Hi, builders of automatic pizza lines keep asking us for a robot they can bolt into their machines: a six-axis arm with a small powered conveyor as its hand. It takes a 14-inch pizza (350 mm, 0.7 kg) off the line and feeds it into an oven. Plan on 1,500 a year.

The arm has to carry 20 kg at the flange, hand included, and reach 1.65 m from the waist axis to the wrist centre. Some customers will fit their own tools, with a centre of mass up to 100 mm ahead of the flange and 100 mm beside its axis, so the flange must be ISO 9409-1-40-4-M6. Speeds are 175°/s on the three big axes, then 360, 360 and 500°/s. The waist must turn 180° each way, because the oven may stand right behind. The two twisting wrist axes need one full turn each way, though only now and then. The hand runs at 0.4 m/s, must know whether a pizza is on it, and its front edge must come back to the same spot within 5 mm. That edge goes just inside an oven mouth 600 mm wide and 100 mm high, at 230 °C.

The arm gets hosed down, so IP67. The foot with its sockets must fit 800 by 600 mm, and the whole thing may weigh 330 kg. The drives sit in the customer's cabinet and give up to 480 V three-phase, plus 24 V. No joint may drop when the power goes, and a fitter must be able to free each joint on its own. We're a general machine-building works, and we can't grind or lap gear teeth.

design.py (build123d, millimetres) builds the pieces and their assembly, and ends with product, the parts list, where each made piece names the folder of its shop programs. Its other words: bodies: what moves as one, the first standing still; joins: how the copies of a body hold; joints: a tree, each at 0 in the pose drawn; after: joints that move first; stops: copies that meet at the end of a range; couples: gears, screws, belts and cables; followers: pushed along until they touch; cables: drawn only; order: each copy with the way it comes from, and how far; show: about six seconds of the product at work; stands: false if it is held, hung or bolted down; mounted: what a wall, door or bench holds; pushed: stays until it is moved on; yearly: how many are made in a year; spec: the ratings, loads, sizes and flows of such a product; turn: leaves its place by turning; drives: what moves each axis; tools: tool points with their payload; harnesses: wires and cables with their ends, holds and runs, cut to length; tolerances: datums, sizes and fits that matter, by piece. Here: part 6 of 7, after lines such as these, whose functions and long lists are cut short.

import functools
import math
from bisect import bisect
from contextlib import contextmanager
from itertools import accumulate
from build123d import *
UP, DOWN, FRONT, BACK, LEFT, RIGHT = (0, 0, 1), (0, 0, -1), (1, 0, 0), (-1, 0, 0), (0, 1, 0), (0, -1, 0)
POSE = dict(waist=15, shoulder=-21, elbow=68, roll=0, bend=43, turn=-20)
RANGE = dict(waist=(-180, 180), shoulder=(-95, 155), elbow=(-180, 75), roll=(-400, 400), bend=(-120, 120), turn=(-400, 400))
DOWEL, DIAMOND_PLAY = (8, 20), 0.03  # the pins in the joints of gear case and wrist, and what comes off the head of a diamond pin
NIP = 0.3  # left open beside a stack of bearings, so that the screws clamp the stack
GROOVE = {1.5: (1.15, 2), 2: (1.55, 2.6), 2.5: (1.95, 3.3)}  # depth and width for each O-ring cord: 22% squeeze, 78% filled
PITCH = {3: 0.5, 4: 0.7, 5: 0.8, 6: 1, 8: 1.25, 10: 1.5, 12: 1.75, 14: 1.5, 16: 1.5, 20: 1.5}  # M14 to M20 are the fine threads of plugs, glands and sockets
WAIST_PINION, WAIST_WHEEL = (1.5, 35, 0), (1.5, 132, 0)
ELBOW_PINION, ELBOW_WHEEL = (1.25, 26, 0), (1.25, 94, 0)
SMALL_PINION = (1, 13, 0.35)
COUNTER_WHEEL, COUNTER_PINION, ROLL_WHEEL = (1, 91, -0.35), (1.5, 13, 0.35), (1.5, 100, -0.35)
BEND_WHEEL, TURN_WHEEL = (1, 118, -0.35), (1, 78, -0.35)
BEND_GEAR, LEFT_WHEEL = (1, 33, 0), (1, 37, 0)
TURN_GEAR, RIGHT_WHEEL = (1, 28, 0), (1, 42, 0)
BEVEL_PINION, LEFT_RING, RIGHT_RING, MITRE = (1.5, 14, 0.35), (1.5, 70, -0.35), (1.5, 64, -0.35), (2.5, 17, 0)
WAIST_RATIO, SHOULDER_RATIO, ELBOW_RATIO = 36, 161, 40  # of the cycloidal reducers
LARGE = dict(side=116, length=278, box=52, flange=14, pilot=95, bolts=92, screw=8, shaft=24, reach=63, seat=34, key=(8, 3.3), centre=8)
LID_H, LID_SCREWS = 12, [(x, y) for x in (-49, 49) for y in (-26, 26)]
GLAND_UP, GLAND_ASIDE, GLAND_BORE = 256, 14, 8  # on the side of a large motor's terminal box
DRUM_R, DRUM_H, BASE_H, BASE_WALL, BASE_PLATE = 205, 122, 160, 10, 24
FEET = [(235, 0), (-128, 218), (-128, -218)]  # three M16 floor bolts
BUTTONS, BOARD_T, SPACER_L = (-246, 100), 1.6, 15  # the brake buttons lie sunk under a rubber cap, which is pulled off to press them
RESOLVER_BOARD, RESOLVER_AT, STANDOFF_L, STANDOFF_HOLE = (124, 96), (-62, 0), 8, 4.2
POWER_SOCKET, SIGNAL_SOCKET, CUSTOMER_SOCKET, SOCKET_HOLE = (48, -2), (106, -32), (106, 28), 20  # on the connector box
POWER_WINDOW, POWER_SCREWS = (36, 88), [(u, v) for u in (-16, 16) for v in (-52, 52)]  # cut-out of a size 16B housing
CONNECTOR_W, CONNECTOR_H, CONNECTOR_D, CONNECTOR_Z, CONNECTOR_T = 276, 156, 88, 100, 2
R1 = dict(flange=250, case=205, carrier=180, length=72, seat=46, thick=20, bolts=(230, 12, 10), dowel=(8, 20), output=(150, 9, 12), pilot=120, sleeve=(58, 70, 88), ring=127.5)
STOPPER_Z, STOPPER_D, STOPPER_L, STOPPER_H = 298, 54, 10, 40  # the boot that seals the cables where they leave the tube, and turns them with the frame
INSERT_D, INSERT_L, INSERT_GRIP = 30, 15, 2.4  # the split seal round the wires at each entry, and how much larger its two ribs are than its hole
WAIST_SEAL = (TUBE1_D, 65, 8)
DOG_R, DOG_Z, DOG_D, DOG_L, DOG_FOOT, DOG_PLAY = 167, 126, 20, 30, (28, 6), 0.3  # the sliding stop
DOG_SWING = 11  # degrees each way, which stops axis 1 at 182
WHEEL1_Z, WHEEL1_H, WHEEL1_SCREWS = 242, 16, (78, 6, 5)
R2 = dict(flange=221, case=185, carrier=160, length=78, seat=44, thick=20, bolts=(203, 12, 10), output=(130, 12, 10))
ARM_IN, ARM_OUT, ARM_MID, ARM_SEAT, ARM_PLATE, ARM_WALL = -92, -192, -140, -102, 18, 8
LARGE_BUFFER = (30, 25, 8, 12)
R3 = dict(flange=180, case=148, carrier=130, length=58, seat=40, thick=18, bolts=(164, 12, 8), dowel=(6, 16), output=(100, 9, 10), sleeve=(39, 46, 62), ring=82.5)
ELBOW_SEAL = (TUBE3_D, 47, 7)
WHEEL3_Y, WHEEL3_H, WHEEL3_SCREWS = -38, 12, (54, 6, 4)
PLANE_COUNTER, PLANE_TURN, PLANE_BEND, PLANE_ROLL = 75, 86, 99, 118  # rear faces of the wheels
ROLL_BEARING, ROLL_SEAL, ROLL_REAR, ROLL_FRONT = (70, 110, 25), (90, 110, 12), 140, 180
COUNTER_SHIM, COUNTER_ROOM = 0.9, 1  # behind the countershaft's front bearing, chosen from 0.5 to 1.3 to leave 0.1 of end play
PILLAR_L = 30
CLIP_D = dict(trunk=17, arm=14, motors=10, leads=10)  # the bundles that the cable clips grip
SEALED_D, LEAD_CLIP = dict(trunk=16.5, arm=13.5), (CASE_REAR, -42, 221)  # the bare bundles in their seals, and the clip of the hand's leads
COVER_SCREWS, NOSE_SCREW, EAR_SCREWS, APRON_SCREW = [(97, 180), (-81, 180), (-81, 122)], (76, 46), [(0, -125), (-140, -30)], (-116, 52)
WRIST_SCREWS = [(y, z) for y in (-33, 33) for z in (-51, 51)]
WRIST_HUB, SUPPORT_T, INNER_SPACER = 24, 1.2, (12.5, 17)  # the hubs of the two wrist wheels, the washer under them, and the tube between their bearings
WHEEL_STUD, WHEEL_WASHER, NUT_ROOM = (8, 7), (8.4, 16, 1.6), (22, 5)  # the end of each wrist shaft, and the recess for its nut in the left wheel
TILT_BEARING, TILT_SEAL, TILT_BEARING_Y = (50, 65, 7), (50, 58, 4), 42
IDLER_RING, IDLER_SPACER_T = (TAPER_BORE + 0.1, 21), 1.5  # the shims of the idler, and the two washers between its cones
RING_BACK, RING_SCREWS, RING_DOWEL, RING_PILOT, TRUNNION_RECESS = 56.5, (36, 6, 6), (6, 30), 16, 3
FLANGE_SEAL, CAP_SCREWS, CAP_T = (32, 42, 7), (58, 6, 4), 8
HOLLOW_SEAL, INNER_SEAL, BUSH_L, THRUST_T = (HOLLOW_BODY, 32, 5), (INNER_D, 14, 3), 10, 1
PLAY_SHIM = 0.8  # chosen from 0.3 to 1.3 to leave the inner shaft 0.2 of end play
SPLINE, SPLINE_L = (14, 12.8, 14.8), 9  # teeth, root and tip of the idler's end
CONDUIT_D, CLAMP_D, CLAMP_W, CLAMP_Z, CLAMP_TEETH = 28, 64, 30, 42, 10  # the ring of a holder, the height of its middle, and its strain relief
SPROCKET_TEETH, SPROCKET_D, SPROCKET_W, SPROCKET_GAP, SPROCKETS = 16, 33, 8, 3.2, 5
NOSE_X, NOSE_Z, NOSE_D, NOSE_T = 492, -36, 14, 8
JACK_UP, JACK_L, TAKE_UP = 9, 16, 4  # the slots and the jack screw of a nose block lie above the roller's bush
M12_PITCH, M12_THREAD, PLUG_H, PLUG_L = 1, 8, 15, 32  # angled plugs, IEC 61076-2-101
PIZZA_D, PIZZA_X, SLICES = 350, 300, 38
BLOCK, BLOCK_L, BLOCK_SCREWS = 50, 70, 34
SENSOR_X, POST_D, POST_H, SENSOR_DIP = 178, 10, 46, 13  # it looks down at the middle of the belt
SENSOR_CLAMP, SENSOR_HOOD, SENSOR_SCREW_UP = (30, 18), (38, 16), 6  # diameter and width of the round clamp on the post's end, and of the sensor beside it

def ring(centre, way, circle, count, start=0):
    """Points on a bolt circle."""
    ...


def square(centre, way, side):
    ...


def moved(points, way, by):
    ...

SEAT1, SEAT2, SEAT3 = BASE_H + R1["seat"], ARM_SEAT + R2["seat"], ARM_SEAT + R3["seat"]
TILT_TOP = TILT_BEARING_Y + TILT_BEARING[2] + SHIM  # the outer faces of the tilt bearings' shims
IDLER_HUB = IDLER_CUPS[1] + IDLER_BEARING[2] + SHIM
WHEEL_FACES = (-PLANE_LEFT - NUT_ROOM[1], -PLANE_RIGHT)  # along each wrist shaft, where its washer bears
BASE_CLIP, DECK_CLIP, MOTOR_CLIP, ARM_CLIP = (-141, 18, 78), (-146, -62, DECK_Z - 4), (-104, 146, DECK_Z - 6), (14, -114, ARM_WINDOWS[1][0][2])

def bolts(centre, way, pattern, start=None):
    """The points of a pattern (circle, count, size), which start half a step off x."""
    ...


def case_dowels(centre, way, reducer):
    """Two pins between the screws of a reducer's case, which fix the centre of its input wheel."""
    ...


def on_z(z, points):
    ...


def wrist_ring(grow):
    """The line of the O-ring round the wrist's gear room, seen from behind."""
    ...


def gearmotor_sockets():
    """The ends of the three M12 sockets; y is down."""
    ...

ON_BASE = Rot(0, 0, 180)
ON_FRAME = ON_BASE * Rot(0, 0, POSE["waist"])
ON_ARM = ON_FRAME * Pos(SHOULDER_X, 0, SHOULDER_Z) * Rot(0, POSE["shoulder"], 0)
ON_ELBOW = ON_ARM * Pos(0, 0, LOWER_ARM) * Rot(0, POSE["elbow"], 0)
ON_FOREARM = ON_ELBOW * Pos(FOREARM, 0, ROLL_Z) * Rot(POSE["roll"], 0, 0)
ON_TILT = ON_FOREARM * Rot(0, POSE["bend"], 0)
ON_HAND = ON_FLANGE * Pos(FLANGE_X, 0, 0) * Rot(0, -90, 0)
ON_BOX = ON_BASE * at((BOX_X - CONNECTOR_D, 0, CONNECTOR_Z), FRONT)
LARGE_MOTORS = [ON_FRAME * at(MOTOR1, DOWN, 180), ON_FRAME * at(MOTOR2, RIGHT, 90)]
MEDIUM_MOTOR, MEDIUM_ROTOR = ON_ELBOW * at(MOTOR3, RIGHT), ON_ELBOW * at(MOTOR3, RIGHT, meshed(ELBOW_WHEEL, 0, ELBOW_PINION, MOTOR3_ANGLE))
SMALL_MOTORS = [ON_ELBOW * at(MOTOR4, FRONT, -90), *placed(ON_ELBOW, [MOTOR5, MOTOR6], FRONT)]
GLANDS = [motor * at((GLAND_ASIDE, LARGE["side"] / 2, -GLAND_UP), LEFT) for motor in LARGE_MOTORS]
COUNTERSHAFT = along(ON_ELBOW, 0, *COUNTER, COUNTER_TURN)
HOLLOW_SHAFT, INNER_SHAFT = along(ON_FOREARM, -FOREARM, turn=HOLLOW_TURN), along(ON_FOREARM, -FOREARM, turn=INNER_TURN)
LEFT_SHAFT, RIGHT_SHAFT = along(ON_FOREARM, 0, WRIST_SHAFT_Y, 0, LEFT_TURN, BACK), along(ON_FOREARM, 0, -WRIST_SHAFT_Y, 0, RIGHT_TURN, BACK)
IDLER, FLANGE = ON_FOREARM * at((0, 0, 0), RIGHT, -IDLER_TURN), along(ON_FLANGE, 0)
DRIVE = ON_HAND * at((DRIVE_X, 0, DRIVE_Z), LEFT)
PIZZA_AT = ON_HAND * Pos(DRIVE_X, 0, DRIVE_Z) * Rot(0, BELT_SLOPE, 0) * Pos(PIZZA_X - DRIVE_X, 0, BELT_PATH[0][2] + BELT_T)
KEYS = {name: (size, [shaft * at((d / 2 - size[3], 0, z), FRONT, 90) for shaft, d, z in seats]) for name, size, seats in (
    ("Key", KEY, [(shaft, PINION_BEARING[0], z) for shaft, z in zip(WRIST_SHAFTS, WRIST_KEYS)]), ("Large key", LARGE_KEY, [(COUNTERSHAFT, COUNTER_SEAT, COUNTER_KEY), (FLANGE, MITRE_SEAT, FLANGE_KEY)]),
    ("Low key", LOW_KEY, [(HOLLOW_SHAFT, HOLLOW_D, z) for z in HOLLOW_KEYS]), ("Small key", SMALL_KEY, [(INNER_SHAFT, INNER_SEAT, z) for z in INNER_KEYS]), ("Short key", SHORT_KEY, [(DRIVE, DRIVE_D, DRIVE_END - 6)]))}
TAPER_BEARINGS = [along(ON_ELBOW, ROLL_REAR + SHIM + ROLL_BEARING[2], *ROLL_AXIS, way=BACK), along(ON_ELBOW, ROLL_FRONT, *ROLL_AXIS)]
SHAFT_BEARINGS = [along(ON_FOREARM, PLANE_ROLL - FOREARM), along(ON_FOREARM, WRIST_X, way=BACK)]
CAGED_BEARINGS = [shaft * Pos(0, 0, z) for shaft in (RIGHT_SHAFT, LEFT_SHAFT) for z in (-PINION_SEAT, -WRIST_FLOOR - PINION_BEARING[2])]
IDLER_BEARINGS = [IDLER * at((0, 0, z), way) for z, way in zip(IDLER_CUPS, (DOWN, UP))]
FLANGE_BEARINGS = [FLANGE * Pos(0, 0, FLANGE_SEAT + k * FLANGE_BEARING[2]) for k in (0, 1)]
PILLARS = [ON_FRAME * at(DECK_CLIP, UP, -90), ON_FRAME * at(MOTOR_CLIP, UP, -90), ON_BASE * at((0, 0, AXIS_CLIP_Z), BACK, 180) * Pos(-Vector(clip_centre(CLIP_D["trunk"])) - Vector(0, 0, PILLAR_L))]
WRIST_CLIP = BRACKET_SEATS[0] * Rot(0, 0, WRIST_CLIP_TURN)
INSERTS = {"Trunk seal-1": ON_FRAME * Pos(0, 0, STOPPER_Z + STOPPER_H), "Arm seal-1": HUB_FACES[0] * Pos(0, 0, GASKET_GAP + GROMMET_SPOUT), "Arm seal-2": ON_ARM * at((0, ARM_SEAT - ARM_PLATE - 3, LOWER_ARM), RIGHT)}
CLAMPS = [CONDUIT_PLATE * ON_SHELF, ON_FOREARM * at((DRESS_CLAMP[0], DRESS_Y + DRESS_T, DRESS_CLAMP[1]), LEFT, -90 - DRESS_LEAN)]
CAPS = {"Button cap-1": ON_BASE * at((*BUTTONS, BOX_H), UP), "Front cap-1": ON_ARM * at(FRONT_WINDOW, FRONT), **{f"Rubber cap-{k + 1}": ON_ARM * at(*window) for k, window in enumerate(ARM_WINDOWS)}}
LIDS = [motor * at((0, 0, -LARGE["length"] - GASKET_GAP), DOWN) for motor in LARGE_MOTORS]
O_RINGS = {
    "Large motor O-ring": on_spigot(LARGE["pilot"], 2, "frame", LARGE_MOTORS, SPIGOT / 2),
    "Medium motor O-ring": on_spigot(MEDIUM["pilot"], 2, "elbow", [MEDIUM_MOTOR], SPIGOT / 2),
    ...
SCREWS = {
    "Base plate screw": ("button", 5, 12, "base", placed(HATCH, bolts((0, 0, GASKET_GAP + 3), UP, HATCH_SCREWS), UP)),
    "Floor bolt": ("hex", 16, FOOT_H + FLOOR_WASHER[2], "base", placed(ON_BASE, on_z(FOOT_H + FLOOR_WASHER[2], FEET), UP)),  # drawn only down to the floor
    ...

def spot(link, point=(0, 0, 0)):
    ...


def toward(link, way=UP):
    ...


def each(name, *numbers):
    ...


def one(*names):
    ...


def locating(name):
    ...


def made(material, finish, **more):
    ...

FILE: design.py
def bought(name, finish, material, grams, *threads, **more):
    return dict(bought=name, finish=finish, material=material, grams=grams, **({"threads": list(threads)} if threads else {}), **more)


def thread(size, point, way, length, male=False):
    """From point, against way."""
    return {"male": male, "d": size, "pitch": PITCH[size], "from": [round(v, 3) for v in point], "to": [round(v, 3) for v in moved([point], way, -length)[0]]}


def stud(size, length):
    return thread(size, (0, 0, 0), UP, length, male=True)


def motor_pieces(size, name, grams, *threads):
    shares = dict(stator=0.735, rotor=0.2, brake=0.045, resolver=0.014, bearing=0.003)
    return {f"{size} motor {part}": bought(name, WHITE if part == "stator" else STEEL, "steel", round(grams * share), *threads * (part == "stator")) for part, share in shares.items()}


def reducer_pieces(axis, size, name, grams, *threads):
    holes = [thread(size["output"][2], p, DOWN, 20) for p in bolts((0, 0, 0), UP, size["output"])]
    return {f"{axis} reducer case": bought(name, "blackened steel", "steel", round(0.33 * grams)), f"{axis} reducer carrier": bought(name, STEEL, "steel", round(0.645 * grams), *holes),
            f"{axis} reducer input": bought(name, STEEL, "steel", round(0.025 * grams), *threads)}


def bearing_pieces(kind, name, grams=0, parts=("outer ring", "inner ring")):
    return {f"{kind} bearing {part}": bought(name, STEEL, "bearing steel 100Cr6", grams / len(parts)) if grams else {"bought": name} for part in parts}


def seal_piece(size, grams):
    return bought("rotary shaft seal {} x {} x {}, type A, fkm".format(*size), "black rubber", "rubber FKM", grams)


def o_ring_piece(d, cord):
    return bought(f"O-ring {int(d - cord)} x {cord}, fkm", "black rubber", "rubber FKM", round(0.0045 * d * cord ** 2, 1))


def screw_piece(name, head, size, length, carrier, _):
    """Class 12.9 where they carry an axis, stainless over the food."""
    strong = name.startswith(("Waist ca", "Shoulder ca", "Elbow ca", "Roll wheel", "Wrist screw", "Ring gear", "Mitre", "Idler", "Flange"))
    grade, finish = (" 12.9", "blackened steel") if strong else (" A2", STAINLESS) if carrier == "hand" else ("", "zinc steel")
    return {"bought": f"{dict(cap='ISO4762', button='ISO7380', hex='ISO4017')[head]} M{size}x{length}{grade}", "finish": finish}


WHITE, STEEL, STAINLESS = "white paint", "ground steel", "stainless steel"
IRON, ALLOY, GEAR_STEEL, SHEET = "ductile iron", "aluminium A356", "case-hardening steel 16MnCr5", "mild steel S235"
MADE = {
    **dict.fromkeys(["Base", "Frame", "Lower arm", "Forearm", "Tilt body"], made(IRON, WHITE)),
    **dict.fromkeys(["Elbow housing", "Gear case", "Wrist housing", "Left wrist cover", "Right wrist cover", "Motor lid"], made(ALLOY, WHITE)),
    **dict.fromkeys(["Left elbow cover", "Right elbow cover"], made("PC-ABS V0", "white plastic")),
    **dict.fromkeys(["Waist pinion", "Waist wheel", "Elbow pinion", "Elbow wheel", "Short pinion", "Long pinion", "Counter wheel", "Countershaft", "Roll wheel", "Bend wheel", "Turn wheel", "Bend gear", "Turn gear",
                     "Left wheel", "Right wheel"], made(GEAR_STEEL, STEEL)),
    **dict.fromkeys(["Hollow shaft", "Inner shaft", "Left trunnion", "Right trunnion", "Tool flange", "Waist cable tube", "Elbow cable tube"], made("alloy steel 42CrMo4", STEEL)),
    **dict.fromkeys(["Bearing spacer", "Inner spacer"], made("steel C45", "bright steel")),
    **dict.fromkeys(["Waist stop pin", "Stop dog"], made("alloy steel 42CrMo4", "zinc steel")),
    "Stop keeper": made("structural steel S355", WHITE),
    "Nose cap": made("steel C45", "blackened steel"),
    **dict.fromkeys(["Base plate", "Shoulder hub cover", "Elbow hub cover", "Conduit plate", "Trunk bracket", "Elbow bracket"], made(SHEET, WHITE)),
    **dict.fromkeys(["Connector box", "Box side", "Box frame"], made(SHEET, "black paint")),
    "Retaining plate": made(SHEET, "bright steel"),
    **dict.fromkeys(["Rubber cap", "Front cap", "Button cap"], made("TPE", "dark grey plastic")),
    "Damper": made("rubber NBR", "white rubber"), "Stopper": made("TPU", "light grey plastic"),
    **dict.fromkeys(["Brake board", "Resolver board"], made("FR4", "green plastic")),
    **dict.fromkeys(["Dress bracket", "Rail", "Nose block", "Nose roller", "Cross rod", "Drive shaft", "Sprocket"], made("stainless steel 304", STAINLESS)),
    **dict.fromkeys(["Adapter plate", "Cross bar", "Motor block"], made("aluminium 6061-T6", "anodised aluminium")),
}
GEARMOTOR_NAME, LAMP_NAME, VALVE_NAME = "stepper gearmotor NEMA 23, 24 V 72 W, planetary 5:1, with driver and M12 sockets", "LED dome lamp 24 V 1 W, with spring terminals", "pressure relief valve M10, 0.2 bar, with dust cap"
DRAIN_NAME, HOLDER_NAME = "self-closing oil drain valve M10, with dust cap", f"split holder for {CONDUIT_D} mm robot conduit, with strain relief teeth and three threaded inserts"
OIL_PLUG = "screw plug DIN908 M14x1.5, steel, hexagon socket 6, with seal"
PIECES = {
    **{name: dict(folder=name.lower().replace(" ", "_"), **entry) for name, entry in MADE.items()},
    **motor_pieces("Large", "AC servo motor 4 kW, 9.5 / 30 N m, 4000 / 5000 rpm, 480 V 6.5 A, IP67, with 24 V brake of 12 N m and resolver", 14000, *(thread(5, p, DOWN, 10) for p in on_z(-LARGE["length"], LID_SCREWS)), thread(16, (GLAND_ASIDE, LARGE["side"] / 2, -GLAND_UP), LEFT, 7)),
    **motor_pieces("Medium", "AC servo motor 1.7 kW, 3.8 / 11 N m, 4300 / 5000 rpm, 480 V 2.6 A, IP67, with 24 V brake of 5 N m and resolver", 5500),
    **motor_pieces("Small", "AC servo motor 0.6 kW, 1.6 / 4.8 N m, 3600 / 5000 rpm, 480 V 1.3 A, IP67, with 24 V brake of 2 N m and resolver, shaft bored 11 H6 with a driving slot", 2900),
    **reducer_pieces("Waist", R1, f"hollow cycloidal reducer {WAIST_RATIO}:1, 980 N m, with main bearings", 19500, *(thread(5, p, UP, 9.5) for p in bolts((0, 0, WHEEL1_Z - BASE_H), UP, WHEEL1_SCREWS))),
    **reducer_pieces("Shoulder", R2, f"cycloidal reducer {SHOULDER_RATIO}:1, 1225 N m, with main bearings and input gear", 14000),
    **reducer_pieces("Elbow", R3, f"hollow cycloidal reducer {ELBOW_RATIO}:1, 490 N m, with main bearings", 8500, *(thread(4, p, UP, 5.5) for p in bolts((0, 0, WHEEL3_Y - ARM_SEAT), UP, WHEEL3_SCREWS))),
    **bearing_pieces("Roll", "taper roller bearing 32014, 70 x 110 x 25", 840, ("cup", "cone")),
    **bearing_pieces("Shaft", "sealed ball bearing 6904 2RS, 20 x 37 x 9", 36),
    **bearing_pieces("Small", "BEARING 6001"),
    **bearing_pieces("Pinion", "angular contact ball bearing 7201 B, 12 x 32 x 10", 36, ("outer ring", "cage", "inner ring")),
    **bearing_pieces("Tilt", "angular contact ball bearing 71810, 50 x 65 x 7", 50),
    "Idler bearing cup": bought("taper roller bearing 30202, 15 x 35 x 11.75", STEEL, "bearing steel 100Cr6", 16),
    "Idler bearing cone": bought("taper roller bearing 30202, 15 x 35 x 11.75", STEEL, "bearing steel 100Cr6 ring and rollers, pressed steel cage", 34),
    **bearing_pieces("Flange", "angular contact ball bearing 7005, 25 x 47 x 12", 80),
    "Waist seal": seal_piece(WAIST_SEAL, 24), "Elbow seal": seal_piece(ELBOW_SEAL, 12), "Roll seal": seal_piece(ROLL_SEAL, 83), "Tilt seal": seal_piece(TILT_SEAL, 5), "Flange seal": seal_piece(FLANGE_SEAL, 9),
    "Hollow shaft seal": seal_piece(HOLLOW_SEAL, 4), "Inner shaft seal": seal_piece(INNER_SEAL, 0.5),
    **{name: o_ring_piece(d, cord) for name, (d, cord, _, _) in O_RINGS.items()}, "Wrist O-ring": o_ring_piece(wrist_ring(GROOVE[2][1] / 2).outer_wire().length / math.pi, 2),
    "Lid gasket": bought("flat gasket of the motor's terminal box, 1 mm, nbr", "black rubber", "rubber NBR", 5),
    **{f"{name} gasket": bought("flat gasket cut from 1 mm sheet, nbr", "black rubber", "rubber NBR", grams) for name, grams in (("Base", 26), ("Shoulder hub", 12), ("Elbow hub", 10))},
    "Box gasket": bought("gasket cut from 4 mm closed-cell foam, epdm, self-adhesive", "black rubber", "foam", 5),
    "Preload shim": bought("shim ring DIN988 70 x 90 x 0.5", "bright steel", "spring steel", 10), "Hole plug": {"bought": "ISO4026 M8x8"},
    **{f"{name} shim": bought(f"shim ring {size} x 0.5, in steps of 0.02", "bright steel", "spring steel", grams) for name, size, grams in (("Pinion", "12 x 18", 0.5), ("Idler", "15 x 21", 0.7), ("Mitre", "17 x 30", 1.9), ("Tilt", "50 x 54", 1.3))},
    "End play shim": bought(f"shim ring DIN988 10 x 16 x {PLAY_SHIM}, in steps of 0.1", "bright steel", "spring steel", 0.8),
    "Support washer": bought(f"support washer DIN988 SS 12 x 18 x {SUPPORT_T}, hardened", STEEL, "spring steel", 1.3),
    "Idler spacer": bought(f"support washer DIN988 SS 15 x 21 x {IDLER_SPACER_T}, hardened", STEEL, "spring steel", 2),
    "Countershaft shim": bought(f"shim ring 12 x 16 x {COUNTER_SHIM}, in steps of 0.05", "bright steel", "spring steel", 0.6),
    **{f"{side} bevel pinion": bought(f"bevel pinion shaft, module 1.5, 14 teeth, ratio {ratio}, hardened and lapped", STEEL, GEAR_STEEL, grams, thread(WHEEL_STUD[0], (0, 0, face + WHEEL_STUD[1]), UP, WHEEL_STUD[1], True))
       for side, ratio, grams, face in zip(("Left", "Right"), (5, 4.57), (130, 120), WHEEL_FACES)},
    "Left ring gear": bought("bevel gear, module 1.5, 70 teeth, hardened and lapped", STEEL, GEAR_STEEL, 440),
    "Right ring gear": bought("bevel gear, module 1.5, 64 teeth, hardened and lapped", STEEL, GEAR_STEEL, 390),
    "Mitre gear": bought("mitre gear, module 2.5, 17 teeth, bore 17, hardened and lapped", STEEL, GEAR_STEEL, 105),
    "Idler shaft": bought("mitre gear shaft, module 2.5, 17 teeth, splined, hardened and lapped", STEEL, GEAR_STEEL, 115, thread(6, (0, 0, IDLER_HUB + SPLINE_L - NIP), UP, 14)),
    **{name: bought("parallel key DIN6885 A {} x {} x {}, steel C45".format(*size), "bright steel", "steel C45", round(0.0073 * math.prod(size[:3]), 1)) for name, (size, _) in KEYS.items()},
    "Dowel": {"bought": "ISO2338 {}x{}".format(*DOWEL)}, "Tool dowel": {"bought": "ISO2338 6x12"}, "Set screw": {"bought": "ISO4026 M4x5 A2", "finish": STAINLESS}, "Earth nut": {"bought": "ISO4032 M5"},
    "Pin lock screw": {"bought": "ISO4026 M8x16"}, "Trunnion lock screw": {"bought": "ISO4026 M4x6"}, "Shaft nut": {"bought": "ISO4032 M6"}, "Shaft washer": {"bought": "ISO7089 M6"},
    "Waist dowel": {"bought": "ISO2338 {}x{}".format(*R1["dowel"])}, "Elbow dowel": {"bought": "ISO2338 {}x{}".format(*R3["dowel"])}, "Wheel nut": {"bought": "ISO4035 M8"}, "Wheel washer": {"bought": "ISO7089 M8"},
    **{f"{name} diamond pin": bought("diamond locating pin {} p6 x {}, hardened".format(*size), STEEL, "steel", round(0.0055 * size[0] ** 2 * size[1], 1)) for name, size in (("Waist", R1["dowel"]), ("Elbow", R3["dowel"]), ("Wrist", DOWEL), ("Ring gear", RING_DOWEL))},
    "Floor washer": {"bought": "ISO7089 M16", "finish": "zinc steel"}, "Rod washer": {"bought": "ISO7089 M8 A2", "finish": STAINLESS},
    "Jack screw": {"bought": f"ISO4026 M4x{JACK_L} A2", "finish": STAINLESS},
    "Shaft bush": bought("flanged plain bush 10 x 14 x 10, flange 18, sintered bronze", "bronze", "phosphor bronze", 6),
    "Nose bush": bought("flanged plain bush 8 x 10 x 9, flange 15, filled PTFE, food grade, 260 C", "white plastic", "PTFE", 0.9),
    "Drive bush": bought("flanged plain bush 12 x 14 x 9, flange 20, filled PTFE, food grade, 260 C", "white plastic", "PTFE", 1.2),
    "Thrust washer": bought("thrust washer 10 x 18 x 1, hardened", STEEL, "bearing steel 100Cr6", 1.2),
    "Toothed washer": bought("serrated lock washer DIN6798 A M5, 10 x 0.6", "zinc steel", "spring steel", 0.3),
    "Mitre washer": bought("large washer M6, 22 x 2, hardened 300 HV", "blackened steel", "steel C45", 5.5),
    "Bonded seal": bought("bonded sealing washer M5, 10 x 1, steel with nbr lip", "zinc steel", "steel", 0.4),
    "Bracket spacer": bought("aluminium round spacer M6 x 10, plain, outside 12", "aluminium", "aluminium 6061-T6", 2.2),
    "Board spacer": bought("aluminium round spacer M3 x 15, threaded, outside 6", "aluminium", "aluminium 6061-T6", 0.9, thread(3, (0, 0, SPACER_L), UP, SPACER_L)),
    "Standoff": bought("self-clinching standoff M3 x 10, blind", "zinc steel", "steel", 0.7, thread(3, (0, 0, STANDOFF_L + CONNECTOR_T), UP, STANDOFF_L - 1)),
    "Pillar": bought("hexagon standoff M6 x 30, male and female", "zinc steel", "steel", 20, stud(6, 9), thread(6, (0, 0, PILLAR_L), UP, 12)),
    "Oil plug": bought(OIL_PLUG, WHITE, "steel", 18, stud(14, 12)), **dict.fromkeys(["Filler plug", "Seat plug"], bought(OIL_PLUG, "blackened steel", "steel", 18, stud(14, 12))),
    "Drain plug": bought("taper screw plug DIN906 M14x1.5, steel, hexagon socket 7", "zinc steel", "steel", 10, stud(14, 10)),
    "Large buffer": bought("polyurethane buffer 30 x 25, 90 Shore A, stud M8 x 12", "light grey rubber", "rubber", 38, stud(*LARGE_BUFFER[2:])),
    "Gland": bought("cable gland M16 x 1.5, IP68, for 8 mm, with multi-hole insert", "white plastic", "PA6", 8, stud(16, 7)),
    "Grommet": bought("sleeve grommet for a 64 mm hole in 2 mm sheet, bore 30, IP67", "black rubber", "rubber CR", 34),
    **{f"{kind.title()} seal": bought(f"split cable seal for a {INSERT_D} mm bore, gel-lined, re-enterable, IP67, for a bundle of {d} mm", "black rubber", "rubber NBR", 11) for kind, d in SEALED_D.items()},
    "Earth bar": bought("earth terminal bar, brass, 10 ways to 6 mm2", "brass", "brass", 48),
    "Hose clamp": bought("worm drive hose clamp DIN3017 40-60 x 9, stainless", STAINLESS, "stainless steel 304", 22),
    **{f"{name} clip": bought(f"rubber-lined cable clamp {CLIP_D[key]} mm with long foot, M6", "zinc steel", "zinc steel", 15) for name, key in (("Trunk", "trunk"), ("Arm", "arm"), ("Motor", "motors"), ("Lead", "leads"))},
    "Conduit clamp": bought(HOLDER_NAME, "black plastic", "PA6", 110), "Clamp insert": bought(HOLDER_NAME, "nickel", "brass", 4),
    "Power socket": bought("heavy-duty connector, size 16B bulkhead housing, with gasket, IP67, 40 crimp contacts and leading PE, 500 V 16 A", "grey paint", "aluminium A380", 240, *(thread(4, p, DOWN, 4) for p in on_z(0, POWER_SCREWS))),
    "Round socket": bought("circular connector M23, 19 pins, panel mount, with O-ring, IP67", "nickel", "brass", 55, stud(SOCKET_HOLE, 16)),
    "Socket nut": bought("hexagon lock nut M20 x 1.5, brass", "nickel", "brass", 6, thread(SOCKET_HOLE, (0, 0, 4), UP, 4)),
    "Lamp foot": bought(LAMP_NAME, "black plastic", "PC", 30, stud(8, 10)), "Lamp dome": bought(LAMP_NAME, "white plastic", "PC", 20),
    "Relief valve": bought(VALVE_NAME, WHITE, "brass", 70, stud(10, 10)), "Valve cap": bought(VALVE_NAME, "yellow plastic", "PP", 2),
    "Drain valve": bought(DRAIN_NAME, "brass", "brass", 50, stud(10, 10)), "Drain cap": bought(DRAIN_NAME, "white plastic", "PP", 3),
    "Gearmotor": bought(GEARMOTOR_NAME, "black paint", "aluminium", 2100, *(thread(5, p, DOWN, 14) for p in square((0, 0, 0), DOWN, BLOCK_SCREWS)),
                        *({**thread(12, p, RIGHT, M12_THREAD + 1, True), "pitch": M12_PITCH} for p in gearmotor_sockets())),
    "Gearmotor output": bought(GEARMOTOR_NAME, STEEL, "steel", 40),
    **{f"{name} plug": bought(f"angled M12 plug, 4 pins, for {name.lower()}", f"{colour} plastic", "TPU", 14, {**thread(12, (0, 0, 0), UP, M12_THREAD), "pitch": M12_PITCH}) for name, colour in (("Signal", "yellow"), ("Supply", "black"))},
    "Light sensor": bought("photoelectric sensor 24 V with background suppression, in a stainless hood, IP69K, with lead", STAINLESS, "stainless steel 304", 60, thread(4, (0, 0, SENSOR_SCREW_UP), LEFT, 7)),
    "Sensor post": bought(f"sensor mounting rod {POST_D} mm with M5 stud, stainless", STAINLESS, "stainless steel 304", 30, stud(5, 8)),
    "Sensor clamp": bought(f"sensor clamp cylinder for a {POST_D} mm rod, stainless", STAINLESS, "stainless steel 304", 75),
    "Mesh belt": bought("woven wire mesh belt, stainless, 6 mm pitch, 456 wide, 840 long", "dark grey steel", "stainless steel 304", 900, flexible=True),
    "Pizza": bought("pizza, 14 inch", "#ead9a8 plastic", "dough", 620, prop=True), "Topping": bought("pizza, 14 inch", "#b5452a plastic", "dough", 2, prop=True),
    **{name: screw_piece(name, *entry) for name, entry in SCREWS.items()},
    "Floor bolt": bought("hexagon head screw M16 x 70, class 8.8, for the foundation", "zinc steel", "zinc steel", 110, {**stud(16, SCREWS["Floor bolt"][2]), "pitch": 2}),
}


def motor_copies(size, k, parts=("stator", "rotor", "brake", "resolver"), bearings=True):
    return [f"{size} motor {part}-{k}" for part in parts] + each(f"{size} motor bearing", 2 * k - 1, 2 * k) * bearings


def rings(kind, *numbers, parts=("outer ring", "inner ring")):
    return [f"{kind} bearing {part}-{k}" for k in numbers for part in parts]


def outer(kind, *numbers):
    return rings(kind, *numbers, parts=["outer ring"])


def inner(kind, *numbers):
    return rings(kind, *numbers, parts=["inner ring"])


TOPPING = each("Topping", *range(1, SLICES + 1))
STILL = ("stator", "brake", "resolver")
STACK = ("Inner spacer", "Support washer", "Wheel washer", "Wheel nut")
BODIES = {
    "base": one("Base"),
    "stop dog": one("Stop dog"),
    "frame": [*one("Frame", "Waist reducer case", "Waist seal", "Waist stop pin", "Pin lock screw", "Stopper", "Trunk seal", "Filler plug", "Shoulder reducer case", "Motor clip"), *motor_copies("Large", 1, STILL), *motor_copies("Large", 2, STILL),
              *each("Motor lid", 1, 2), *each("Lid gasket", 1, 2), *each("Gland", 1, 2), *each("Oil plug", 1, 2, 3), *each("Pillar", 1, 2), *locating("Waist"), "Trunk clip-2"],
    "waist input": one("Waist reducer input", "Waist wheel"),
    "waist rotor": one("Large motor rotor", "Waist pinion"),
    "lower arm": [*one("Lower arm", "Shoulder reducer carrier", "Elbow reducer carrier", "Shoulder hub cover", "Grommet", "Elbow hub cover", "Elbow cable tube", "Arm clip"), *each("Damper", 1, 2), *each("Large buffer", 1, 2), *each("Rubber cap", 1, 2), "Front cap-1",
                  *each("Arm seal", 1, 2), *each("Hole plug", 1, 2, 3, 4), *one("Shoulder hub gasket", "Elbow hub gasket"), "Toothed washer-4"],
    "shoulder rotor": ["Large motor rotor-2", "Shoulder reducer input-1"],
    "elbow": [*one("Elbow housing", "Elbow reducer case", "Elbow seal", "Elbow bracket", "Gear case", "Left elbow cover", "Right elbow cover", "Lamp foot", "Lamp dome", "Relief valve", "Valve cap", "Roll seal", "Conduit plate", "Conduit clamp"),
              *motor_copies("Medium", 1, STILL), *motor_copies("Small", 1, STILL), *motor_copies("Small", 2, STILL, False), *motor_copies("Small", 3, STILL, False), "Small motor bearing-4",
              *each("Dowel", 1, 2), *each("Roll bearing cup", 1, 2), *outer("Small", 1, 2), *each("Oil plug", 4, 5, 7), *locating("Elbow"), *one("Drain valve", "Drain cap"), *each("Lead clip", 1, 3), "Arm clip-2", *each("Clamp insert", 1, 2, 3)],
    "elbow input": one("Elbow reducer input", "Elbow wheel"),
    "elbow rotor": one("Medium motor rotor", "Elbow pinion"),
    "countershaft": [*one("Countershaft", "Counter wheel", "Countershaft shim", "Large key"), *inner("Small", 1, 2)],
    "roll rotor": one("Small motor rotor", "Short pinion"),
    "bend rotor cage": ["Small motor bearing-3"],
    "bend rotor": ["Small motor rotor-2", "Long pinion-1"],
    "turn rotor cage": ["Small motor bearing-5"],
    "turn rotor rear cage": ["Small motor bearing-6"],
    "turn rotor": ["Small motor rotor-3", "Short pinion-2"],

    "forearm": [*one("Forearm", "Roll wheel", "Preload shim", "Wrist O-ring", "Wrist housing", "Retaining plate", "Left wrist cover", "Right wrist cover", "Dress bracket"), *each("Roll bearing cone", 1, 2), *outer("Shaft", 1, 2), *outer("Pinion", 1, 2, 3, 4), *each("Hollow shaft seal", 1, 2),
                *outer("Tilt", 1, 2), *each("Tilt seal", 1, 2), *each("Bearing spacer", 1, 2), *each("Bracket spacer", 1, 2), "Dowel-3", "Wrist diamond pin-1", "Oil plug-6", "Lead clip-4", "Conduit clamp-2", *each("Clamp insert", 4, 5, 6)],
    "hollow shaft": [*one("Hollow shaft", "Bend wheel", "Bend gear"), *each("Low key", 1, 2), *each("Shaft bush", 1, 2), *each("Inner shaft seal", 1, 2), *inner("Shaft", 1, 2)],
    "thrust washer": one("Thrust washer"),
    "inner shaft": [*one("Inner shaft", "Turn wheel", "Turn gear", "End play shim", "Shaft washer", "Shaft nut"), *each("Small key", 1, 2)],
    "left shaft": [*one("Left bevel pinion", "Left wheel", "Key", *STACK), *each("Pinion shim", 1, 3), *rings("Pinion", 3, 4, parts=("cage", "inner ring"))],
    "right shaft cage": each("Pinion bearing cage", 1, 2),
    "right shaft": [*one("Right bevel pinion", "Right wheel"), "Key-2", *(f"{name}-2" for name in STACK), *each("Pinion shim", 2, 4), *inner("Pinion", 1, 2)],
    "tilt": [*one("Tilt body", "Left trunnion", "Right trunnion", "Trunnion lock screw", "Left ring gear", "Nose cap", "Flange seal"), *each("Ring gear diamond pin", 1, 2), *each("Tilt shim", 1, 2),
             *inner("Tilt", 1, 2), *each("Idler bearing cup", 1, 2), *outer("Flange", 1, 2)],
    "idler": [*one("Idler shaft", "Right ring gear"), "Mitre washer-2", *each("Idler shim", 1, 2, 3), *each("Idler spacer", 1, 2), *each("Idler bearing cone", 1, 2)],
    "hand": [*one("Tool flange", "Mitre shim", "Mitre washer", "Tool dowel", "Adapter plate", "Cross bar", "Mesh belt", "Motor block", "Gearmotor", "Light sensor", "Pizza", "Supply plug"), *each("Signal plug", 1, 2), *TOPPING,
             *one("Mitre gear", "Hose clamp", "Sensor post", "Sensor clamp"), "Lead clip-2", "Large key-2", *inner("Flange", 1, 2), *each("Rod washer", 1, 2, 3, 4),
             *(copy for name in ("Jack screw", "Rail", "Cross rod", "Nose block", "Nose bush", "Drive bush") for copy in each(name, 1, 2))],
    "belt drive": [*one("Drive shaft", "Gearmotor output", "Short key"), *each("Sprocket", *range(1, SPROCKETS + 1)), *each("Set screw", *range(1, SPROCKETS + 1))],
    "nose roller": one("Nose roller"),
}
for screw, (_, _, _, carrier, places) in SCREWS.items():
    for k in range(len(places)):
        BODIES[carrier if isinstance(carrier, str) else carrier[k]].append(f"{screw}-{k + 1}")
for seal, (_, _, carrier, places) in O_RINGS.items():
    BODIES[carrier] += each(seal, *range(1, len(places) + 1))

STANDOFFS = each("Standoff", *range(1, 7))
# Inner rings, keys, dowels, seals and bushes are tight by their tolerance classes and drawn at the nominal size; the standoffs are clinched, the small pinions shrunk in
PRESSED = {
    "Connector box-1": STANDOFFS, "Lamp foot-1": ["Lamp dome-1"], "Relief valve-1": ["Valve cap-1"], "Drain valve-1": ["Drain cap-1"], "Base-1": ["Button cap-1"], "Frame-1": ["Waist seal-1", "Stopper-1", *locating("Waist")], "Lower arm-1": ["Elbow cable tube-1", "Front cap-1", *each("Rubber cap", 1, 2)],
    "Waist pinion-1": ["Large motor rotor-1"], "Elbow pinion-1": ["Medium motor rotor-1"], "Short pinion-1": ["Small motor rotor-1"], "Long pinion-1": ["Small motor rotor-2"], "Short pinion-2": ["Small motor rotor-3"],
    "Elbow housing-1": ["Elbow seal-1", *locating("Elbow"), *each("Dowel", 1, 2)], "Gear case-1": ["Roll seal-1", *each("Roll bearing cup", 1, 2)], "Countershaft-1": ["Counter wheel-1", "Large key-1", *inner("Small", 1)],
    "Forearm-1": [*each("Roll bearing cone", 1, 2), *outer("Shaft", 2), "Hollow shaft seal-2", "Dowel-3", "Wrist diamond pin-1"], "Roll wheel-1": [*outer("Shaft", 1), "Hollow shaft seal-1"],
    "Hollow shaft-1": ["Bend wheel-1", "Bend gear-1", *each("Low key", 1, 2), *each("Shaft bush", 1, 2), *each("Inner shaft seal", 1, 2), *inner("Shaft", 1, 2)], "Inner shaft-1": ["Turn wheel-1", "Turn gear-1", *each("Small key", 1, 2)],
    "Left bevel pinion-1": ["Left wheel-1", "Key-1", *inner("Pinion", 3, 4)], "Right bevel pinion-1": ["Right wheel-1", "Key-2", *inner("Pinion", 1, 2)],
    "Wrist housing-1": [*outer("Tilt", 1, 2), *each("Tilt seal", 1, 2)], "Tilt body-1": ["Right trunnion-1"], "Left trunnion-1": [*inner("Tilt", 1), *each("Ring gear diamond pin", 1, 2)], "Right trunnion-1": [*inner("Tilt", 2), *each("Idler bearing cup", 1, 2)],
    "Idler shaft-1": each("Idler bearing cone", 1, 2), "Nose cap-1": ["Flange seal-1"], "Tool flange-1": ["Mitre gear-1", "Large key-2", "Tool dowel-1", *inner("Flange", 1, 2)],
    "Stopper-1": ["Trunk seal-1"], "Grommet-1": ["Arm seal-1"], "Elbow cable tube-1": ["Arm seal-2"],
    "Drive shaft-1": ["Short key-1"], **{f"{holder}-{k}": [f"{bush}-{k}"] for holder, bush in (("Rail", "Drive bush"), ("Nose block", "Nose bush")) for k in (1, 2)},
}
BOX_SIDES = each("Box side", 1, 2)
JOINS = [*([copy, holder, "press"] for holder, held in PRESSED.items() for copy in held), ["Pizza-1", "Mesh belt-1", "rests"], ["Hose clamp-1", "Gearmotor-1", "clamp"], ["Sensor clamp-1", "Sensor post-1", "clamp"],
         ["Small bearing inner ring-2", "Countershaft-1", "glue"], ["Box gasket-1", "Base-1", "glue"],
         ["Box frame-1", "Connector box-1", "weld"], *([side, copy, "weld"] for side in BOX_SIDES for copy in one("Connector box", "Box frame"))]


def hinge(name, on, link, way=UP, moves=None):
    travel = {"range": [end - POSE[name] for end in RANGE[name]]} if name in RANGE else {}
    return {"name": name, "type": "hinge", "on": on, "moves": moves or name, "at": spot(link), "axis": toward(link, way), **travel}


JOINTS = [
    hinge("waist", "base", ON_FRAME * Pos(0, 0, SEAT1), UP, "frame"), hinge("shoulder", "frame", ON_ARM * Pos(0, SEAT2, 0), LEFT, "lower arm"), hinge("elbow", "lower arm", ON_ELBOW * Pos(0, SEAT3, 0), LEFT),
    hinge("roll", "elbow", TAPER_BEARINGS[1], UP, "forearm"), hinge("bend", "forearm", ON_TILT, LEFT, "tilt"), hinge("turn", "tilt", FLANGE_BEARINGS[1], UP, "hand"),
    hinge("waist input", "frame", ON_FRAME * Pos(0, 0, SEAT1)), hinge("waist rotor", "frame", LARGE_MOTORS[0], DOWN), hinge("shoulder rotor", "frame", LARGE_MOTORS[1], DOWN),
    hinge("elbow input", "elbow", ON_ELBOW * Pos(0, SEAT3, 0), LEFT), hinge("elbow rotor", "elbow", MEDIUM_MOTOR, DOWN),
    hinge("countershaft", "elbow", COUNTERSHAFT * Pos(0, 0, PLANE_BEND)), hinge("roll rotor", "elbow", SMALL_MOTORS[0]),
    hinge("bend rotor cage", "elbow", SMALL_MOTORS[1]), hinge("bend rotor", "bend rotor cage", SMALL_MOTORS[1]),
    hinge("turn rotor cage", "elbow", SMALL_MOTORS[2]), hinge("turn rotor rear cage", "turn rotor cage", SMALL_MOTORS[2]), hinge("turn rotor", "turn rotor rear cage", SMALL_MOTORS[2]),
    hinge("hollow shaft", "forearm", SHAFT_BEARINGS[0]), hinge("thrust washer", "forearm", INNER_SHAFT * Pos(0, 0, PLANE_BEND)), hinge("inner shaft", "thrust washer", INNER_SHAFT * Pos(0, 0, PLANE_BEND)),
    hinge("left shaft", "forearm", CAGED_BEARINGS[2], DOWN), hinge("right shaft cage", "forearm", CAGED_BEARINGS[0], DOWN), hinge("right shaft", "right shaft cage", CAGED_BEARINGS[0], DOWN),
    hinge("idler", "tilt", IDLER_BEARINGS[0]), hinge("belt", "hand", DRIVE, UP, "belt drive"), hinge("nose roller", "hand", ON_HAND * Pos(NOSE_X, 0, NOSE_Z), LEFT),
    {**hinge("stop dog", "base", ON_BASE * Pos(0, 0, DOG_Z)), "range": [-DOG_SWING, DOG_SWING]},
]


def geared(follows, drive, gear, mate, between, sign=-1):
    return {"follows": follows, "drive": drive, "ratio": sign * mate[1] / gear[1], "between": between}


def reduced(follows, drive, ratio):
    return {"follows": follows, "drive": drive, "ratio": ratio, "between": one(f"{drive.title()} reducer input", f"{drive.title()} reducer carrier"), "unit": True}


COUPLES = [
    reduced("waist input", "waist", WAIST_RATIO), geared("waist rotor", "waist input", WAIST_PINION, WAIST_WHEEL, one("Waist pinion", "Waist wheel")),
    reduced("shoulder rotor", "shoulder", SHOULDER_RATIO),
    reduced("elbow input", "elbow", ELBOW_RATIO), geared("elbow rotor", "elbow input", ELBOW_PINION, ELBOW_WHEEL, one("Elbow pinion", "Elbow wheel")),
    geared("countershaft", "roll", COUNTER_PINION, ROLL_WHEEL, one("Countershaft", "Roll wheel")), geared("roll rotor", "countershaft", SMALL_PINION, COUNTER_WHEEL, one("Short pinion", "Counter wheel")),
    geared("left shaft", "bend", BEVEL_PINION, LEFT_RING, one("Left bevel pinion", "Left ring gear"), 1), geared("hollow shaft", "left shaft", BEND_GEAR, LEFT_WHEEL, one("Bend gear", "Left wheel")),
    *(geared(follows, drive, SMALL_PINION, BEND_WHEEL, one("Long pinion", "Bend wheel")) for follows, drive in (("bend rotor cage", "roll"), ("bend rotor", "hollow shaft"))),
    geared("idler", "turn", MITRE, MITRE, one("Idler shaft", "Mitre gear"), 1),
    *(geared(follows, drive, BEVEL_PINION, RIGHT_RING, one("Right bevel pinion", "Right ring gear")) for follows, drive in (("right shaft cage", "bend"), ("right shaft", "idler"))),
    *(geared(follows, drive, TURN_GEAR, RIGHT_WHEEL, one("Turn gear", "Right wheel")) for follows, drive in (("thrust washer", "right shaft cage"), ("inner shaft", "right shaft"))),
    *(geared(follows, drive, SMALL_PINION, TURN_WHEEL, ["Short pinion-2", "Turn wheel-1"]) for follows, drive in (("turn rotor cage", "roll"), ("turn rotor rear cage", "thrust washer"), ("turn rotor", "inner shaft"))),
    *({"follows": "nose roller", "drive": "belt", "between": ["Nose roller-1", f"Sprocket-{k}"], "belt": "Mesh belt-1"} for k in range(1, SPROCKETS + 1)),
]


def drive(joint, size, k, rated, peak, speed, **more):
    return {"joint": joint, "by": motor_copies(size, k, ("stator", "rotor"), False), "rated": rated, "peak": peak, "speed": speed, "brake": True, **more}


def put(names, link=None, way=UP, travel=60):
    return {"put": [names] if isinstance(names, str) else names, **({"from": toward(link, way), "travel": travel} if link else {})}


def aside(name, link, way, travel, *steps):
    """A group that is built aside, and the step that puts it."""
    return [{"group": name, "steps": list(steps)}, put(f"@{name}", link, way, travel)]


def fit(name, *numbers, travel=0):
    """Screws, each along its own axis."""
    _, _, length, _, places = SCREWS[name]
    ways = {}
    for k in numbers or range(1, len(places) + 1):
        ways.setdefault(tuple(round(v, 3) for v in toward(places[k - 1])), []).append(k)
    return [put(each(name, *ks), places[ks[0] - 1], UP, travel or length + 200) for ks in ways.values()]


def keyed(name, k=1, out=0):
    """A key drops into its seat, after a move of out along the shaft if there is no room above it."""
    place = KEYS[name][1][k - 1]
    return {"put": [f"{name}-{k}"], "path": [toward(place, (0, 0, 2.5)), toward(place, (out, 0, 0))]} if out else put(f"{name}-{k}", place, UP, 20)


def with_pinion(size, k, pinion, link):
    return aside(f"{size} motor {k}", link, DOWN, 300, put(motor_copies(size, k)), put(f"{size} motor O-ring-{k}", link, UP, 80), put(pinion, link))


def reducer(axis):
    return one(*(f"{axis} reducer {part}" for part in ("case", "carrier", "input")))


WAIST_UNIT = aside(
    "waist unit", ON_BASE, UP, 200, put("Frame-1"), put(["Waist seal-1", *locating("Waist")], ON_FRAME, DOWN, 150),
    *aside("waist reducer", ON_FRAME, DOWN, 150, put(reducer("Waist")), put("Waist case O-ring-1", ON_FRAME), put("Waist carrier O-ring-1", ON_FRAME, DOWN), put("Waist wheel-1", ON_FRAME), *fit("Waist wheel screw")), *fit("Waist case screw"),
    put("Waist stop pin-1", ON_FRAME, DOWN), put("Pin lock screw-1", ON_FRAME, RIGHT, 160), put(["Filler plug-1", *each("Oil plug", 1, 2, 3)], ON_FRAME, LEFT))
ARM_UNIT = aside(
    "lower arm unit", ON_ARM, RIGHT, 150, put("Lower arm-1"), put("Large buffer-1", ON_ARM, FRONT), put("Large buffer-2", ON_ARM, BACK), put(each("Damper", 1, 2), ON_ARM, LEFT), *fit("Damper screw"),
    put("Elbow cable tube-1", ON_ARM, RIGHT, 220), put(each("Hole plug", 1, 2, 3, 4), ON_ARM, LEFT, 120),
    {"put": ["Arm clip-1"], "path": [toward(ON_ARM, (0, -20, 0)), toward(ON_ARM, (-20, 0, -ARM_CLIP[2])), toward(ON_ARM, (0, -100, 0))]}, *fit("Clip screw", 4),
    put("Toothed washer-4", ON_ARM, RIGHT, 120), *fit("Bonding screw", 2))
FOREARM_UNIT = aside(
    "forearm unit", ON_ELBOW, FRONT, 120, put("Gear case-1"), put(rings("Roll", 2, parts=("cup", "cone")), ON_ELBOW, FRONT), put("Roll seal-1", ON_ELBOW, FRONT), put("Forearm-1", ON_ELBOW, FRONT, 120),
    put(rings("Roll", 1, parts=("cup", "cone")), ON_ELBOW, BACK, 80), put(rings("Small", 2), ON_ELBOW, BACK), put(["Preload shim-1", "Roll wheel O-ring-1"], ON_ELBOW, BACK), put("Roll wheel-1", ON_ELBOW, BACK), *fit("Roll wheel screw"),
    put("Hollow shaft seal-1", ON_ELBOW, BACK), put("Hollow shaft seal-2", ON_ELBOW, FRONT),
    *aside("hollow shaft unit", ON_ELBOW, FRONT, 600, put("Hollow shaft-1"), *(put(f"{name}-{k}", ON_ELBOW, way) for k, way in ((1, BACK), (2, FRONT)) for name in ("Inner shaft seal", "Shaft bush"))),
    # each bearing is pressed by both rings at once, and each gear with the far end of the shaft backed
    put(rings("Shaft", 1), ON_ELBOW, BACK), put(rings("Shaft", 2), ON_ELBOW, FRONT), keyed("Low key", 2), put("Bend gear-1", ON_ELBOW, FRONT), keyed("Low key", 1, -40), put("Bend wheel-1", ON_ELBOW, BACK),
    *aside("inner shaft unit", ON_ELBOW, FRONT, 620, put("Inner shaft-1"), keyed("Small key", 2), put("Turn gear-1", ON_ELBOW, FRONT)),
    put("Thrust washer-1", ON_ELBOW, BACK), put("End play shim-1", ON_ELBOW, BACK), keyed("Small key"), *(put(copy, ON_ELBOW, BACK) for copy in one("Turn wheel", "Shaft washer", "Shaft nut")),
    *aside("countershaft unit", ON_ELBOW, BACK, 120, put("Countershaft-1"), keyed("Large key"), put("Counter wheel-1", ON_ELBOW, BACK), put(rings("Small", 1), ON_ELBOW, BACK), put("Countershaft shim-1", ON_ELBOW, FRONT)))
ELBOW_UNIT = aside(
    "elbow unit", ON_ELBOW, LEFT, 200, put("Elbow housing-1"), put(["Elbow seal-1", *locating("Elbow")], ON_ELBOW, RIGHT, 100),
    *aside("elbow reducer", ON_ELBOW, RIGHT, 120, put(reducer("Elbow")), put("Elbow case O-ring-1", ON_ELBOW, LEFT), put("Elbow carrier O-ring-1", ON_ELBOW, RIGHT), put("Elbow wheel-1", ON_ELBOW, LEFT), *fit("Elbow wheel screw")), *fit("Elbow case screw"),
    put(each("Dowel", 1, 2), ON_ELBOW, FRONT), *FOREARM_UNIT, *fit("Gear case screw", travel=100), put("Elbow bracket-1", ON_ELBOW, BACK, 220), *fit("Elbow bracket screw"), put("Arm clip-2", ON_ELBOW, UP, 260), *fit("Clip screw", 5, travel=260),
    put("Lead clip-1", ON_ELBOW, BACK, 220), *fit("Clip screw", 7),
    *(step for k, pinion in enumerate(("Short pinion-1", "Long pinion-1", "Short pinion-2")) for step in with_pinion("Small", k + 1, pinion, SMALL_MOTORS[k])), *fit("Wrist motor screw"),
    *with_pinion("Medium", 1, "Elbow pinion-1", MEDIUM_MOTOR), *fit("Elbow motor screw"), put(each("Oil plug", 4, 5, 7), ON_ELBOW, LEFT, 120),
    put(one("Lamp foot", "Lamp dome"), ON_ELBOW), put(one("Relief valve", "Valve cap"), ON_ELBOW), put(one("Drain valve", "Drain cap"), ON_ELBOW, LEFT, 120))
CAGED = ("outer ring", "cage", "inner ring")
WRIST_UNIT = aside(
    "wrist unit", ON_FOREARM, FRONT, 80, put("Wrist housing-1"),
    *(step for k, side, shaft, first in ((1, "Left", LEFT_SHAFT, 3), (2, "Right", RIGHT_SHAFT, 1)) for step in aside(
        f"{side.lower()} shaft unit", shaft, UP, 160, put(f"{side} bevel pinion-1"), put(f"Pinion shim-{k}", shaft, UP, 120), put(rings("Pinion", first, parts=CAGED), shaft, UP, 120),
        *(put(copy, shaft, UP, 120) for copy in (f"Inner spacer-{k}", f"Pinion shim-{k + 2}", f"Bearing spacer-{k}")), put(rings("Pinion", first + 1, parts=CAGED), shaft), put(f"Support washer-{k}", shaft), keyed("Key", k))),
    put("Retaining plate-1", ON_FOREARM, BACK), *fit("Retaining screw"), put(one("Left wheel", "Right wheel"), ON_FOREARM, BACK), *(put(each(name, 1, 2), ON_FOREARM, BACK) for name in ("Wheel washer", "Wheel nut")),
    *(put(names, ON_FOREARM, way) for k, way in ((1, LEFT), (2, RIGHT)) for names in (f"Tilt seal-{k}", rings("Tilt", k))), put("Tilt body-1", ON_FOREARM, FRONT, 160),
    put("Left trunnion-1", ON_FOREARM, LEFT), put("Tilt shim-1", ON_FOREARM, LEFT), put("Left ring gear-1", ON_FOREARM, LEFT), put(each("Ring gear diamond pin", 1, 2), ON_FOREARM, LEFT), *fit("Ring gear screw"),
    # the right trunnion is pressed by its own head, before the ring gear covers it
    *aside("idler unit", IDLER, UP, 80, put("Idler shaft-1"), put("Idler shim-1", IDLER), put(rings("Idler", 1, parts=("cup", "cone")), IDLER),
           *(put(copy, IDLER) for copy in ("Idler spacer-1", "Idler shim-3", "Idler spacer-2")), put("Right trunnion-1", IDLER), put(rings("Idler", 2, parts=("cup", "cone")), IDLER), put("Tilt shim-2", IDLER, DOWN)),
    put("Trunnion lock screw-1", ON_TILT), put("Idler shim-2", IDLER), put("Right ring gear-1", IDLER), put("Mitre washer-2", IDLER), *fit("Idler screw"),
    *aside("flange unit", FLANGE, UP, 100, put("Tool flange-1"), *aside("nose cap unit", FLANGE, DOWN, 80, put("Nose cap-1"), put("Flange seal-1", FLANGE), put("Nose cap O-ring-1", FLANGE, DOWN)), put(rings("Flange", 2), FLANGE, DOWN), put(rings("Flange", 1), FLANGE, DOWN),
           put("Mitre shim-1", FLANGE, DOWN), keyed("Large key", 2), put("Mitre gear-1", FLANGE, DOWN), put("Mitre washer-1", FLANGE, DOWN), *fit("Mitre screw")), *fit("Nose cap screw"),
    put("Left cover O-ring-1", ON_FOREARM, LEFT), put("Left wrist cover-1", ON_FOREARM, LEFT), *fit("Left cover screw"),
    put("Right cover O-ring-1", ON_FOREARM, RIGHT), put("Right wrist cover-1", ON_FOREARM, RIGHT), *fit("Right cover screw"), put("Oil plug-6", ON_FOREARM, LEFT), put("Wrist O-ring-1", ON_FOREARM, BACK))
HAND_UNIT = aside(
    "hand unit", ON_HAND, DOWN, 80, put("Cross bar-1"), put("Adapter plate-1", ON_HAND), *fit("Adapter screw"),
    *aside("left rail", ON_HAND, LEFT, 60, put("Rail-1"), put("Drive bush-1", ON_HAND, RIGHT)), *fit("Bar screw", 1, 2), put(each("Cross rod", 1, 2), ON_HAND), put(each("Rod washer", 1, 2), ON_HAND, LEFT), *fit("Rod bolt", 1, 2),
    *aside("drive shaft unit", ON_HAND, RIGHT, 620, put("Drive shaft-1"), *(put(f"Sprocket-{k}", DRIVE, UP, 600) for k in range(1, SPROCKETS + 1)), put(each("Set screw", *range(1, SPROCKETS + 1)), DRIVE, FRONT)),
    keyed("Short key"), put("Motor block-1", DRIVE, UP, 100), put(one("Gearmotor", "Gearmotor output"), DRIVE), *fit("Gearmotor screw", travel=520),
    *aside("right rail", ON_HAND, RIGHT, 60, put("Rail-2"), put("Drive bush-2", ON_HAND, LEFT)), *fit("Bar screw", 3, 4), put(each("Rod washer", 3, 4), ON_HAND, RIGHT), *fit("Rod bolt", 3, 4),
    *aside("left nose", ON_HAND, LEFT, 60, put("Nose block-1"), put("Nose bush-1", ON_HAND, RIGHT)), *fit("Nose screw", 1, 2), put("Nose roller-1", ON_HAND, RIGHT, 560),
    *aside("right nose", ON_HAND, RIGHT, 60, put("Nose block-2"), put("Nose bush-2", ON_HAND, LEFT)), *fit("Nose screw", 3, 4), {"put": ["Mesh belt-1"], "in_place": "threaded"}, put(each("Jack screw", 1, 2), ON_HAND, FRONT),
    put("Sensor post-1", ON_HAND), *aside("sensor unit", ON_HAND, UP, 60, put("Sensor clamp-1"), put("Light sensor-1", ON_HAND, RIGHT), *fit("Sensor screw")), {"put": ["Hose clamp-1"], "in_place": "opened"})
ORDER = [
    put("Base-1"), {"group": "brake board unit", "steps": [put("Brake board-1"), put(each("Board spacer", 1, 2, 3, 4), ON_BASE), *fit("Brake board screw")]},
    {"put": ["@brake board unit"], "path": [toward(ON_BASE, (0, 0, -60)), toward(ON_BASE, (0, -60, 0)), toward(ON_BASE, (-120, 0, 0))]}, *fit("Spacer screw"),
    put("Seat plug-1", ON_BASE), put("Drain plug-1", ON_BASE, FRONT), put("Toothed washer-3", ON_BASE, DOWN, 120), *fit("Bonding screw", 1),
    put("Stop dog-1", ON_BASE, UP, 100), put("Stop keeper-1", ON_BASE, UP, 100), *fit("Keeper screw"),
    *WAIST_UNIT, *fit("Waist carrier screw"), put("Cable tube O-ring-1", ON_BASE, DOWN, 160), put("Waist cable tube-1", ON_BASE, DOWN, 320),
    *aside("trunk bracket unit", ON_BASE, DOWN, 160, put("Trunk bracket-1"), put("Pillar-3", PILLARS[2]), put("Trunk clip-3", PILLARS[2]), *fit("Clip screw", 3)), *fit("Cable tube screw"),
    *with_pinion("Large", 1, "Waist pinion-1", LARGE_MOTORS[0]), *fit("Waist motor screw", travel=320),
    *aside("shoulder reducer", ON_FRAME, RIGHT, 120, put(reducer("Shoulder")), put("Shoulder case O-ring-1", ON_FRAME, LEFT)), *fit("Shoulder case screw"),
    *aside("Large motor 2", ON_FRAME, LEFT, 250, put(motor_copies("Large", 2)), put("Large motor O-ring-2", ON_FRAME, RIGHT, 80)), *fit("Shoulder motor screw", travel=320),
    put("Gland-1", GLANDS[0]), put("Gland-2", GLANDS[1]), put(each("Pillar", 1, 2), ON_FRAME), put(["Trunk clip-2", "Motor clip-1"], ON_FRAME), {"put": ["Trunk clip-1"], "path": [toward(ON_BASE, (0, 0, -20)), toward(ON_BASE, (60, -22, 0)), toward(ON_BASE, (0, 0, -100))]}, *fit("Clip screw", 1), *fit("Clip screw", 2, 6, travel=60),
    *ARM_UNIT, *fit("Shoulder carrier screw"), *ELBOW_UNIT, *fit("Elbow carrier screw"),
    put(["Dowel-3", "Wrist diamond pin-1"], ON_FOREARM, FRONT), *WRIST_UNIT,
    *({"put": [f"Wrist screw-{k + 1}"], "path": [toward(ON_FOREARM, (-40, 0, 0)), toward(ON_FOREARM, (0, 0, math.copysign(50, z)))]} for k, (_, z) in enumerate(WRIST_SCREWS)),
    put("Tool dowel-1", FLANGE), *HAND_UNIT, *fit("Flange screw"), put("Lead clip-2", ON_HAND), *fit("Clip screw", 8),
    put("Conduit plate-1", ON_ELBOW, RIGHT), *fit("Conduit plate screw"), put("Lead clip-3", ON_ELBOW, RIGHT), *fit("Clip screw", 9), put(["Conduit clamp-1", *each("Clamp insert", 1, 2, 3)], CLAMPS[0]), *fit("Elbow clamp screw"),
    put(each("Bracket spacer", 1, 2), ON_FOREARM, LEFT), put("Dress bracket-1", ON_FOREARM, LEFT), put("Lead clip-4", WRIST_CLIP), *fit("Dress bracket screw"), put(["Conduit clamp-2", *each("Clamp insert", 4, 5, 6)], CLAMPS[1]), *fit("Wrist clamp screw"),
    put([*each("Signal plug", 1, 2), "Supply plug-1"], ON_HAND, UP, 30), put("Shoulder hub gasket-1", ON_ARM, RIGHT), put("Shoulder hub cover-1", ON_ARM, RIGHT), *fit("Hub cover screw", 1, 2, 3, 4),
    put("Grommet-1", ON_ARM, RIGHT, 20), {"put": ["Stopper-1"], "path": [toward(ON_FRAME, (0, 0, STOPPER_L + 1)), toward(ON_FRAME, (-10, 60, 0)), toward(ON_FRAME, (0, 0, 300))]},
    *(put(copy, place, UP, INSERT_L + 2) for copy, place in INSERTS.items()), put("Box gasket-1", ON_BOX, DOWN),
    *aside("connector box unit", ON_BOX, DOWN, 100, put("Connector box-1"), put(BOX_SIDES, ON_BOX, UP, 100), put("Box frame-1", ON_BOX), put(STANDOFFS, ON_BOX, DOWN), put(one("Resolver board", "Earth bar"), ON_BOX, UP, 120), *fit("Resolver board screw"), *fit("Earth bar screw"),
           put("Power socket-1", ON_BOX, DOWN), *fit("Socket screw"), put(each("Round socket", 1, 2), ON_BOX, DOWN), put(each("Socket nut", 1, 2), ON_BOX, UP, 120),
           put("Bonded seal-1", ON_BOX, DOWN), *fit("Earth screw"), *(put(f"{name}-{k}", ON_BOX, UP, 120) for k in (1, 2) for name in ("Toothed washer", "Earth nut"))), *fit("Connector box screw"),
    *(put(f"{name}-{k + 1}", lid) for k, lid in enumerate(LIDS) for name in ("Lid gasket", "Motor lid")), *fit("Lid screw"), put("Elbow hub gasket-1", ON_ARM, RIGHT), put("Elbow hub cover-1", ON_ARM, RIGHT), *fit("Hub cover screw", 5, 6, 7, 8),
    put("Right elbow cover-1", ON_ELBOW, RIGHT, 250), put("Left elbow cover-1", ON_ELBOW, LEFT, 250), *fit("Ear screw"), *fit("Apron screw", travel=60),
    *({"put": [f"Hood screw-{k + 1}"], "path": [toward(ON_ELBOW, (-16, 0, 0)), toward(ON_ELBOW, (0, math.copysign(40, y), 0))]} for k, (y, _) in enumerate(COVER_SCREWS)),
    *(put(copy, cap) for copy, cap in CAPS.items()), put("Base gasket-1", ON_BASE, DOWN), put("Base plate-1", ON_BASE, DOWN), *fit("Base plate screw"),
    *({"put": [f"{name}-{k}"], "path": [toward(ON_BASE, (0, 0, SCREWS["Floor bolt"][2] + 2)), toward(ON_BASE, (*foot, 0))]} for name in ("Floor washer", "Floor bolt") for k, foot in enumerate(FEET, 1)),
    put(["Pizza-1", *TOPPING], PIZZA_AT),
]

PIN_HOLES = {"Frame": case_dowels((0, 0, SEAT1 + 4), DOWN, R1), "Elbow housing": case_dowels((0, SEAT3 + 4, 0), RIGHT, R3), "Left trunnion": ring((0, 0, TILT_TOP - 4), UP, RING_SCREWS[0], 2)}

product = {
    "name": "Six-axis industrial robot with a conveyor hand",
    "yearly": 1500,
    "pieces": PIECES,
    "bodies": BODIES,
    "joins": JOINS,
    "joints": JOINTS,
    "couples": COUPLES,
    "stops": [{"joint": "stop dog", "at": end, "between": one("Stop dog", "Stop keeper")} for end in (-DOG_SWING, DOG_SWING)],
    "followers": [{"joint": "stop dog", "between": one("Stop dog", "Waist stop pin"), "pushed": True}],
    "drives": [
        drive("waist", "Large", 1, 980, 2450, 175), drive("shoulder", "Large", 2, 1225, 3000, 175), drive("elbow", "Medium", 1, 440, 1100, 175),
        drive("roll", "Small", 1, 80, 200, 360), drive("bend", "Small", 2, 70, 110, 360, **{"with": "roll"}),
        drive("turn", "Small", 3, 30, 50, 500, **{"with": "bend"}),  # its motor turns with the roll as well
        {"joint": "belt", "by": one("Gearmotor", "Gearmotor output"), "rated": 2, "peak": 5, "speed": 1500, "brake": False},
    ],
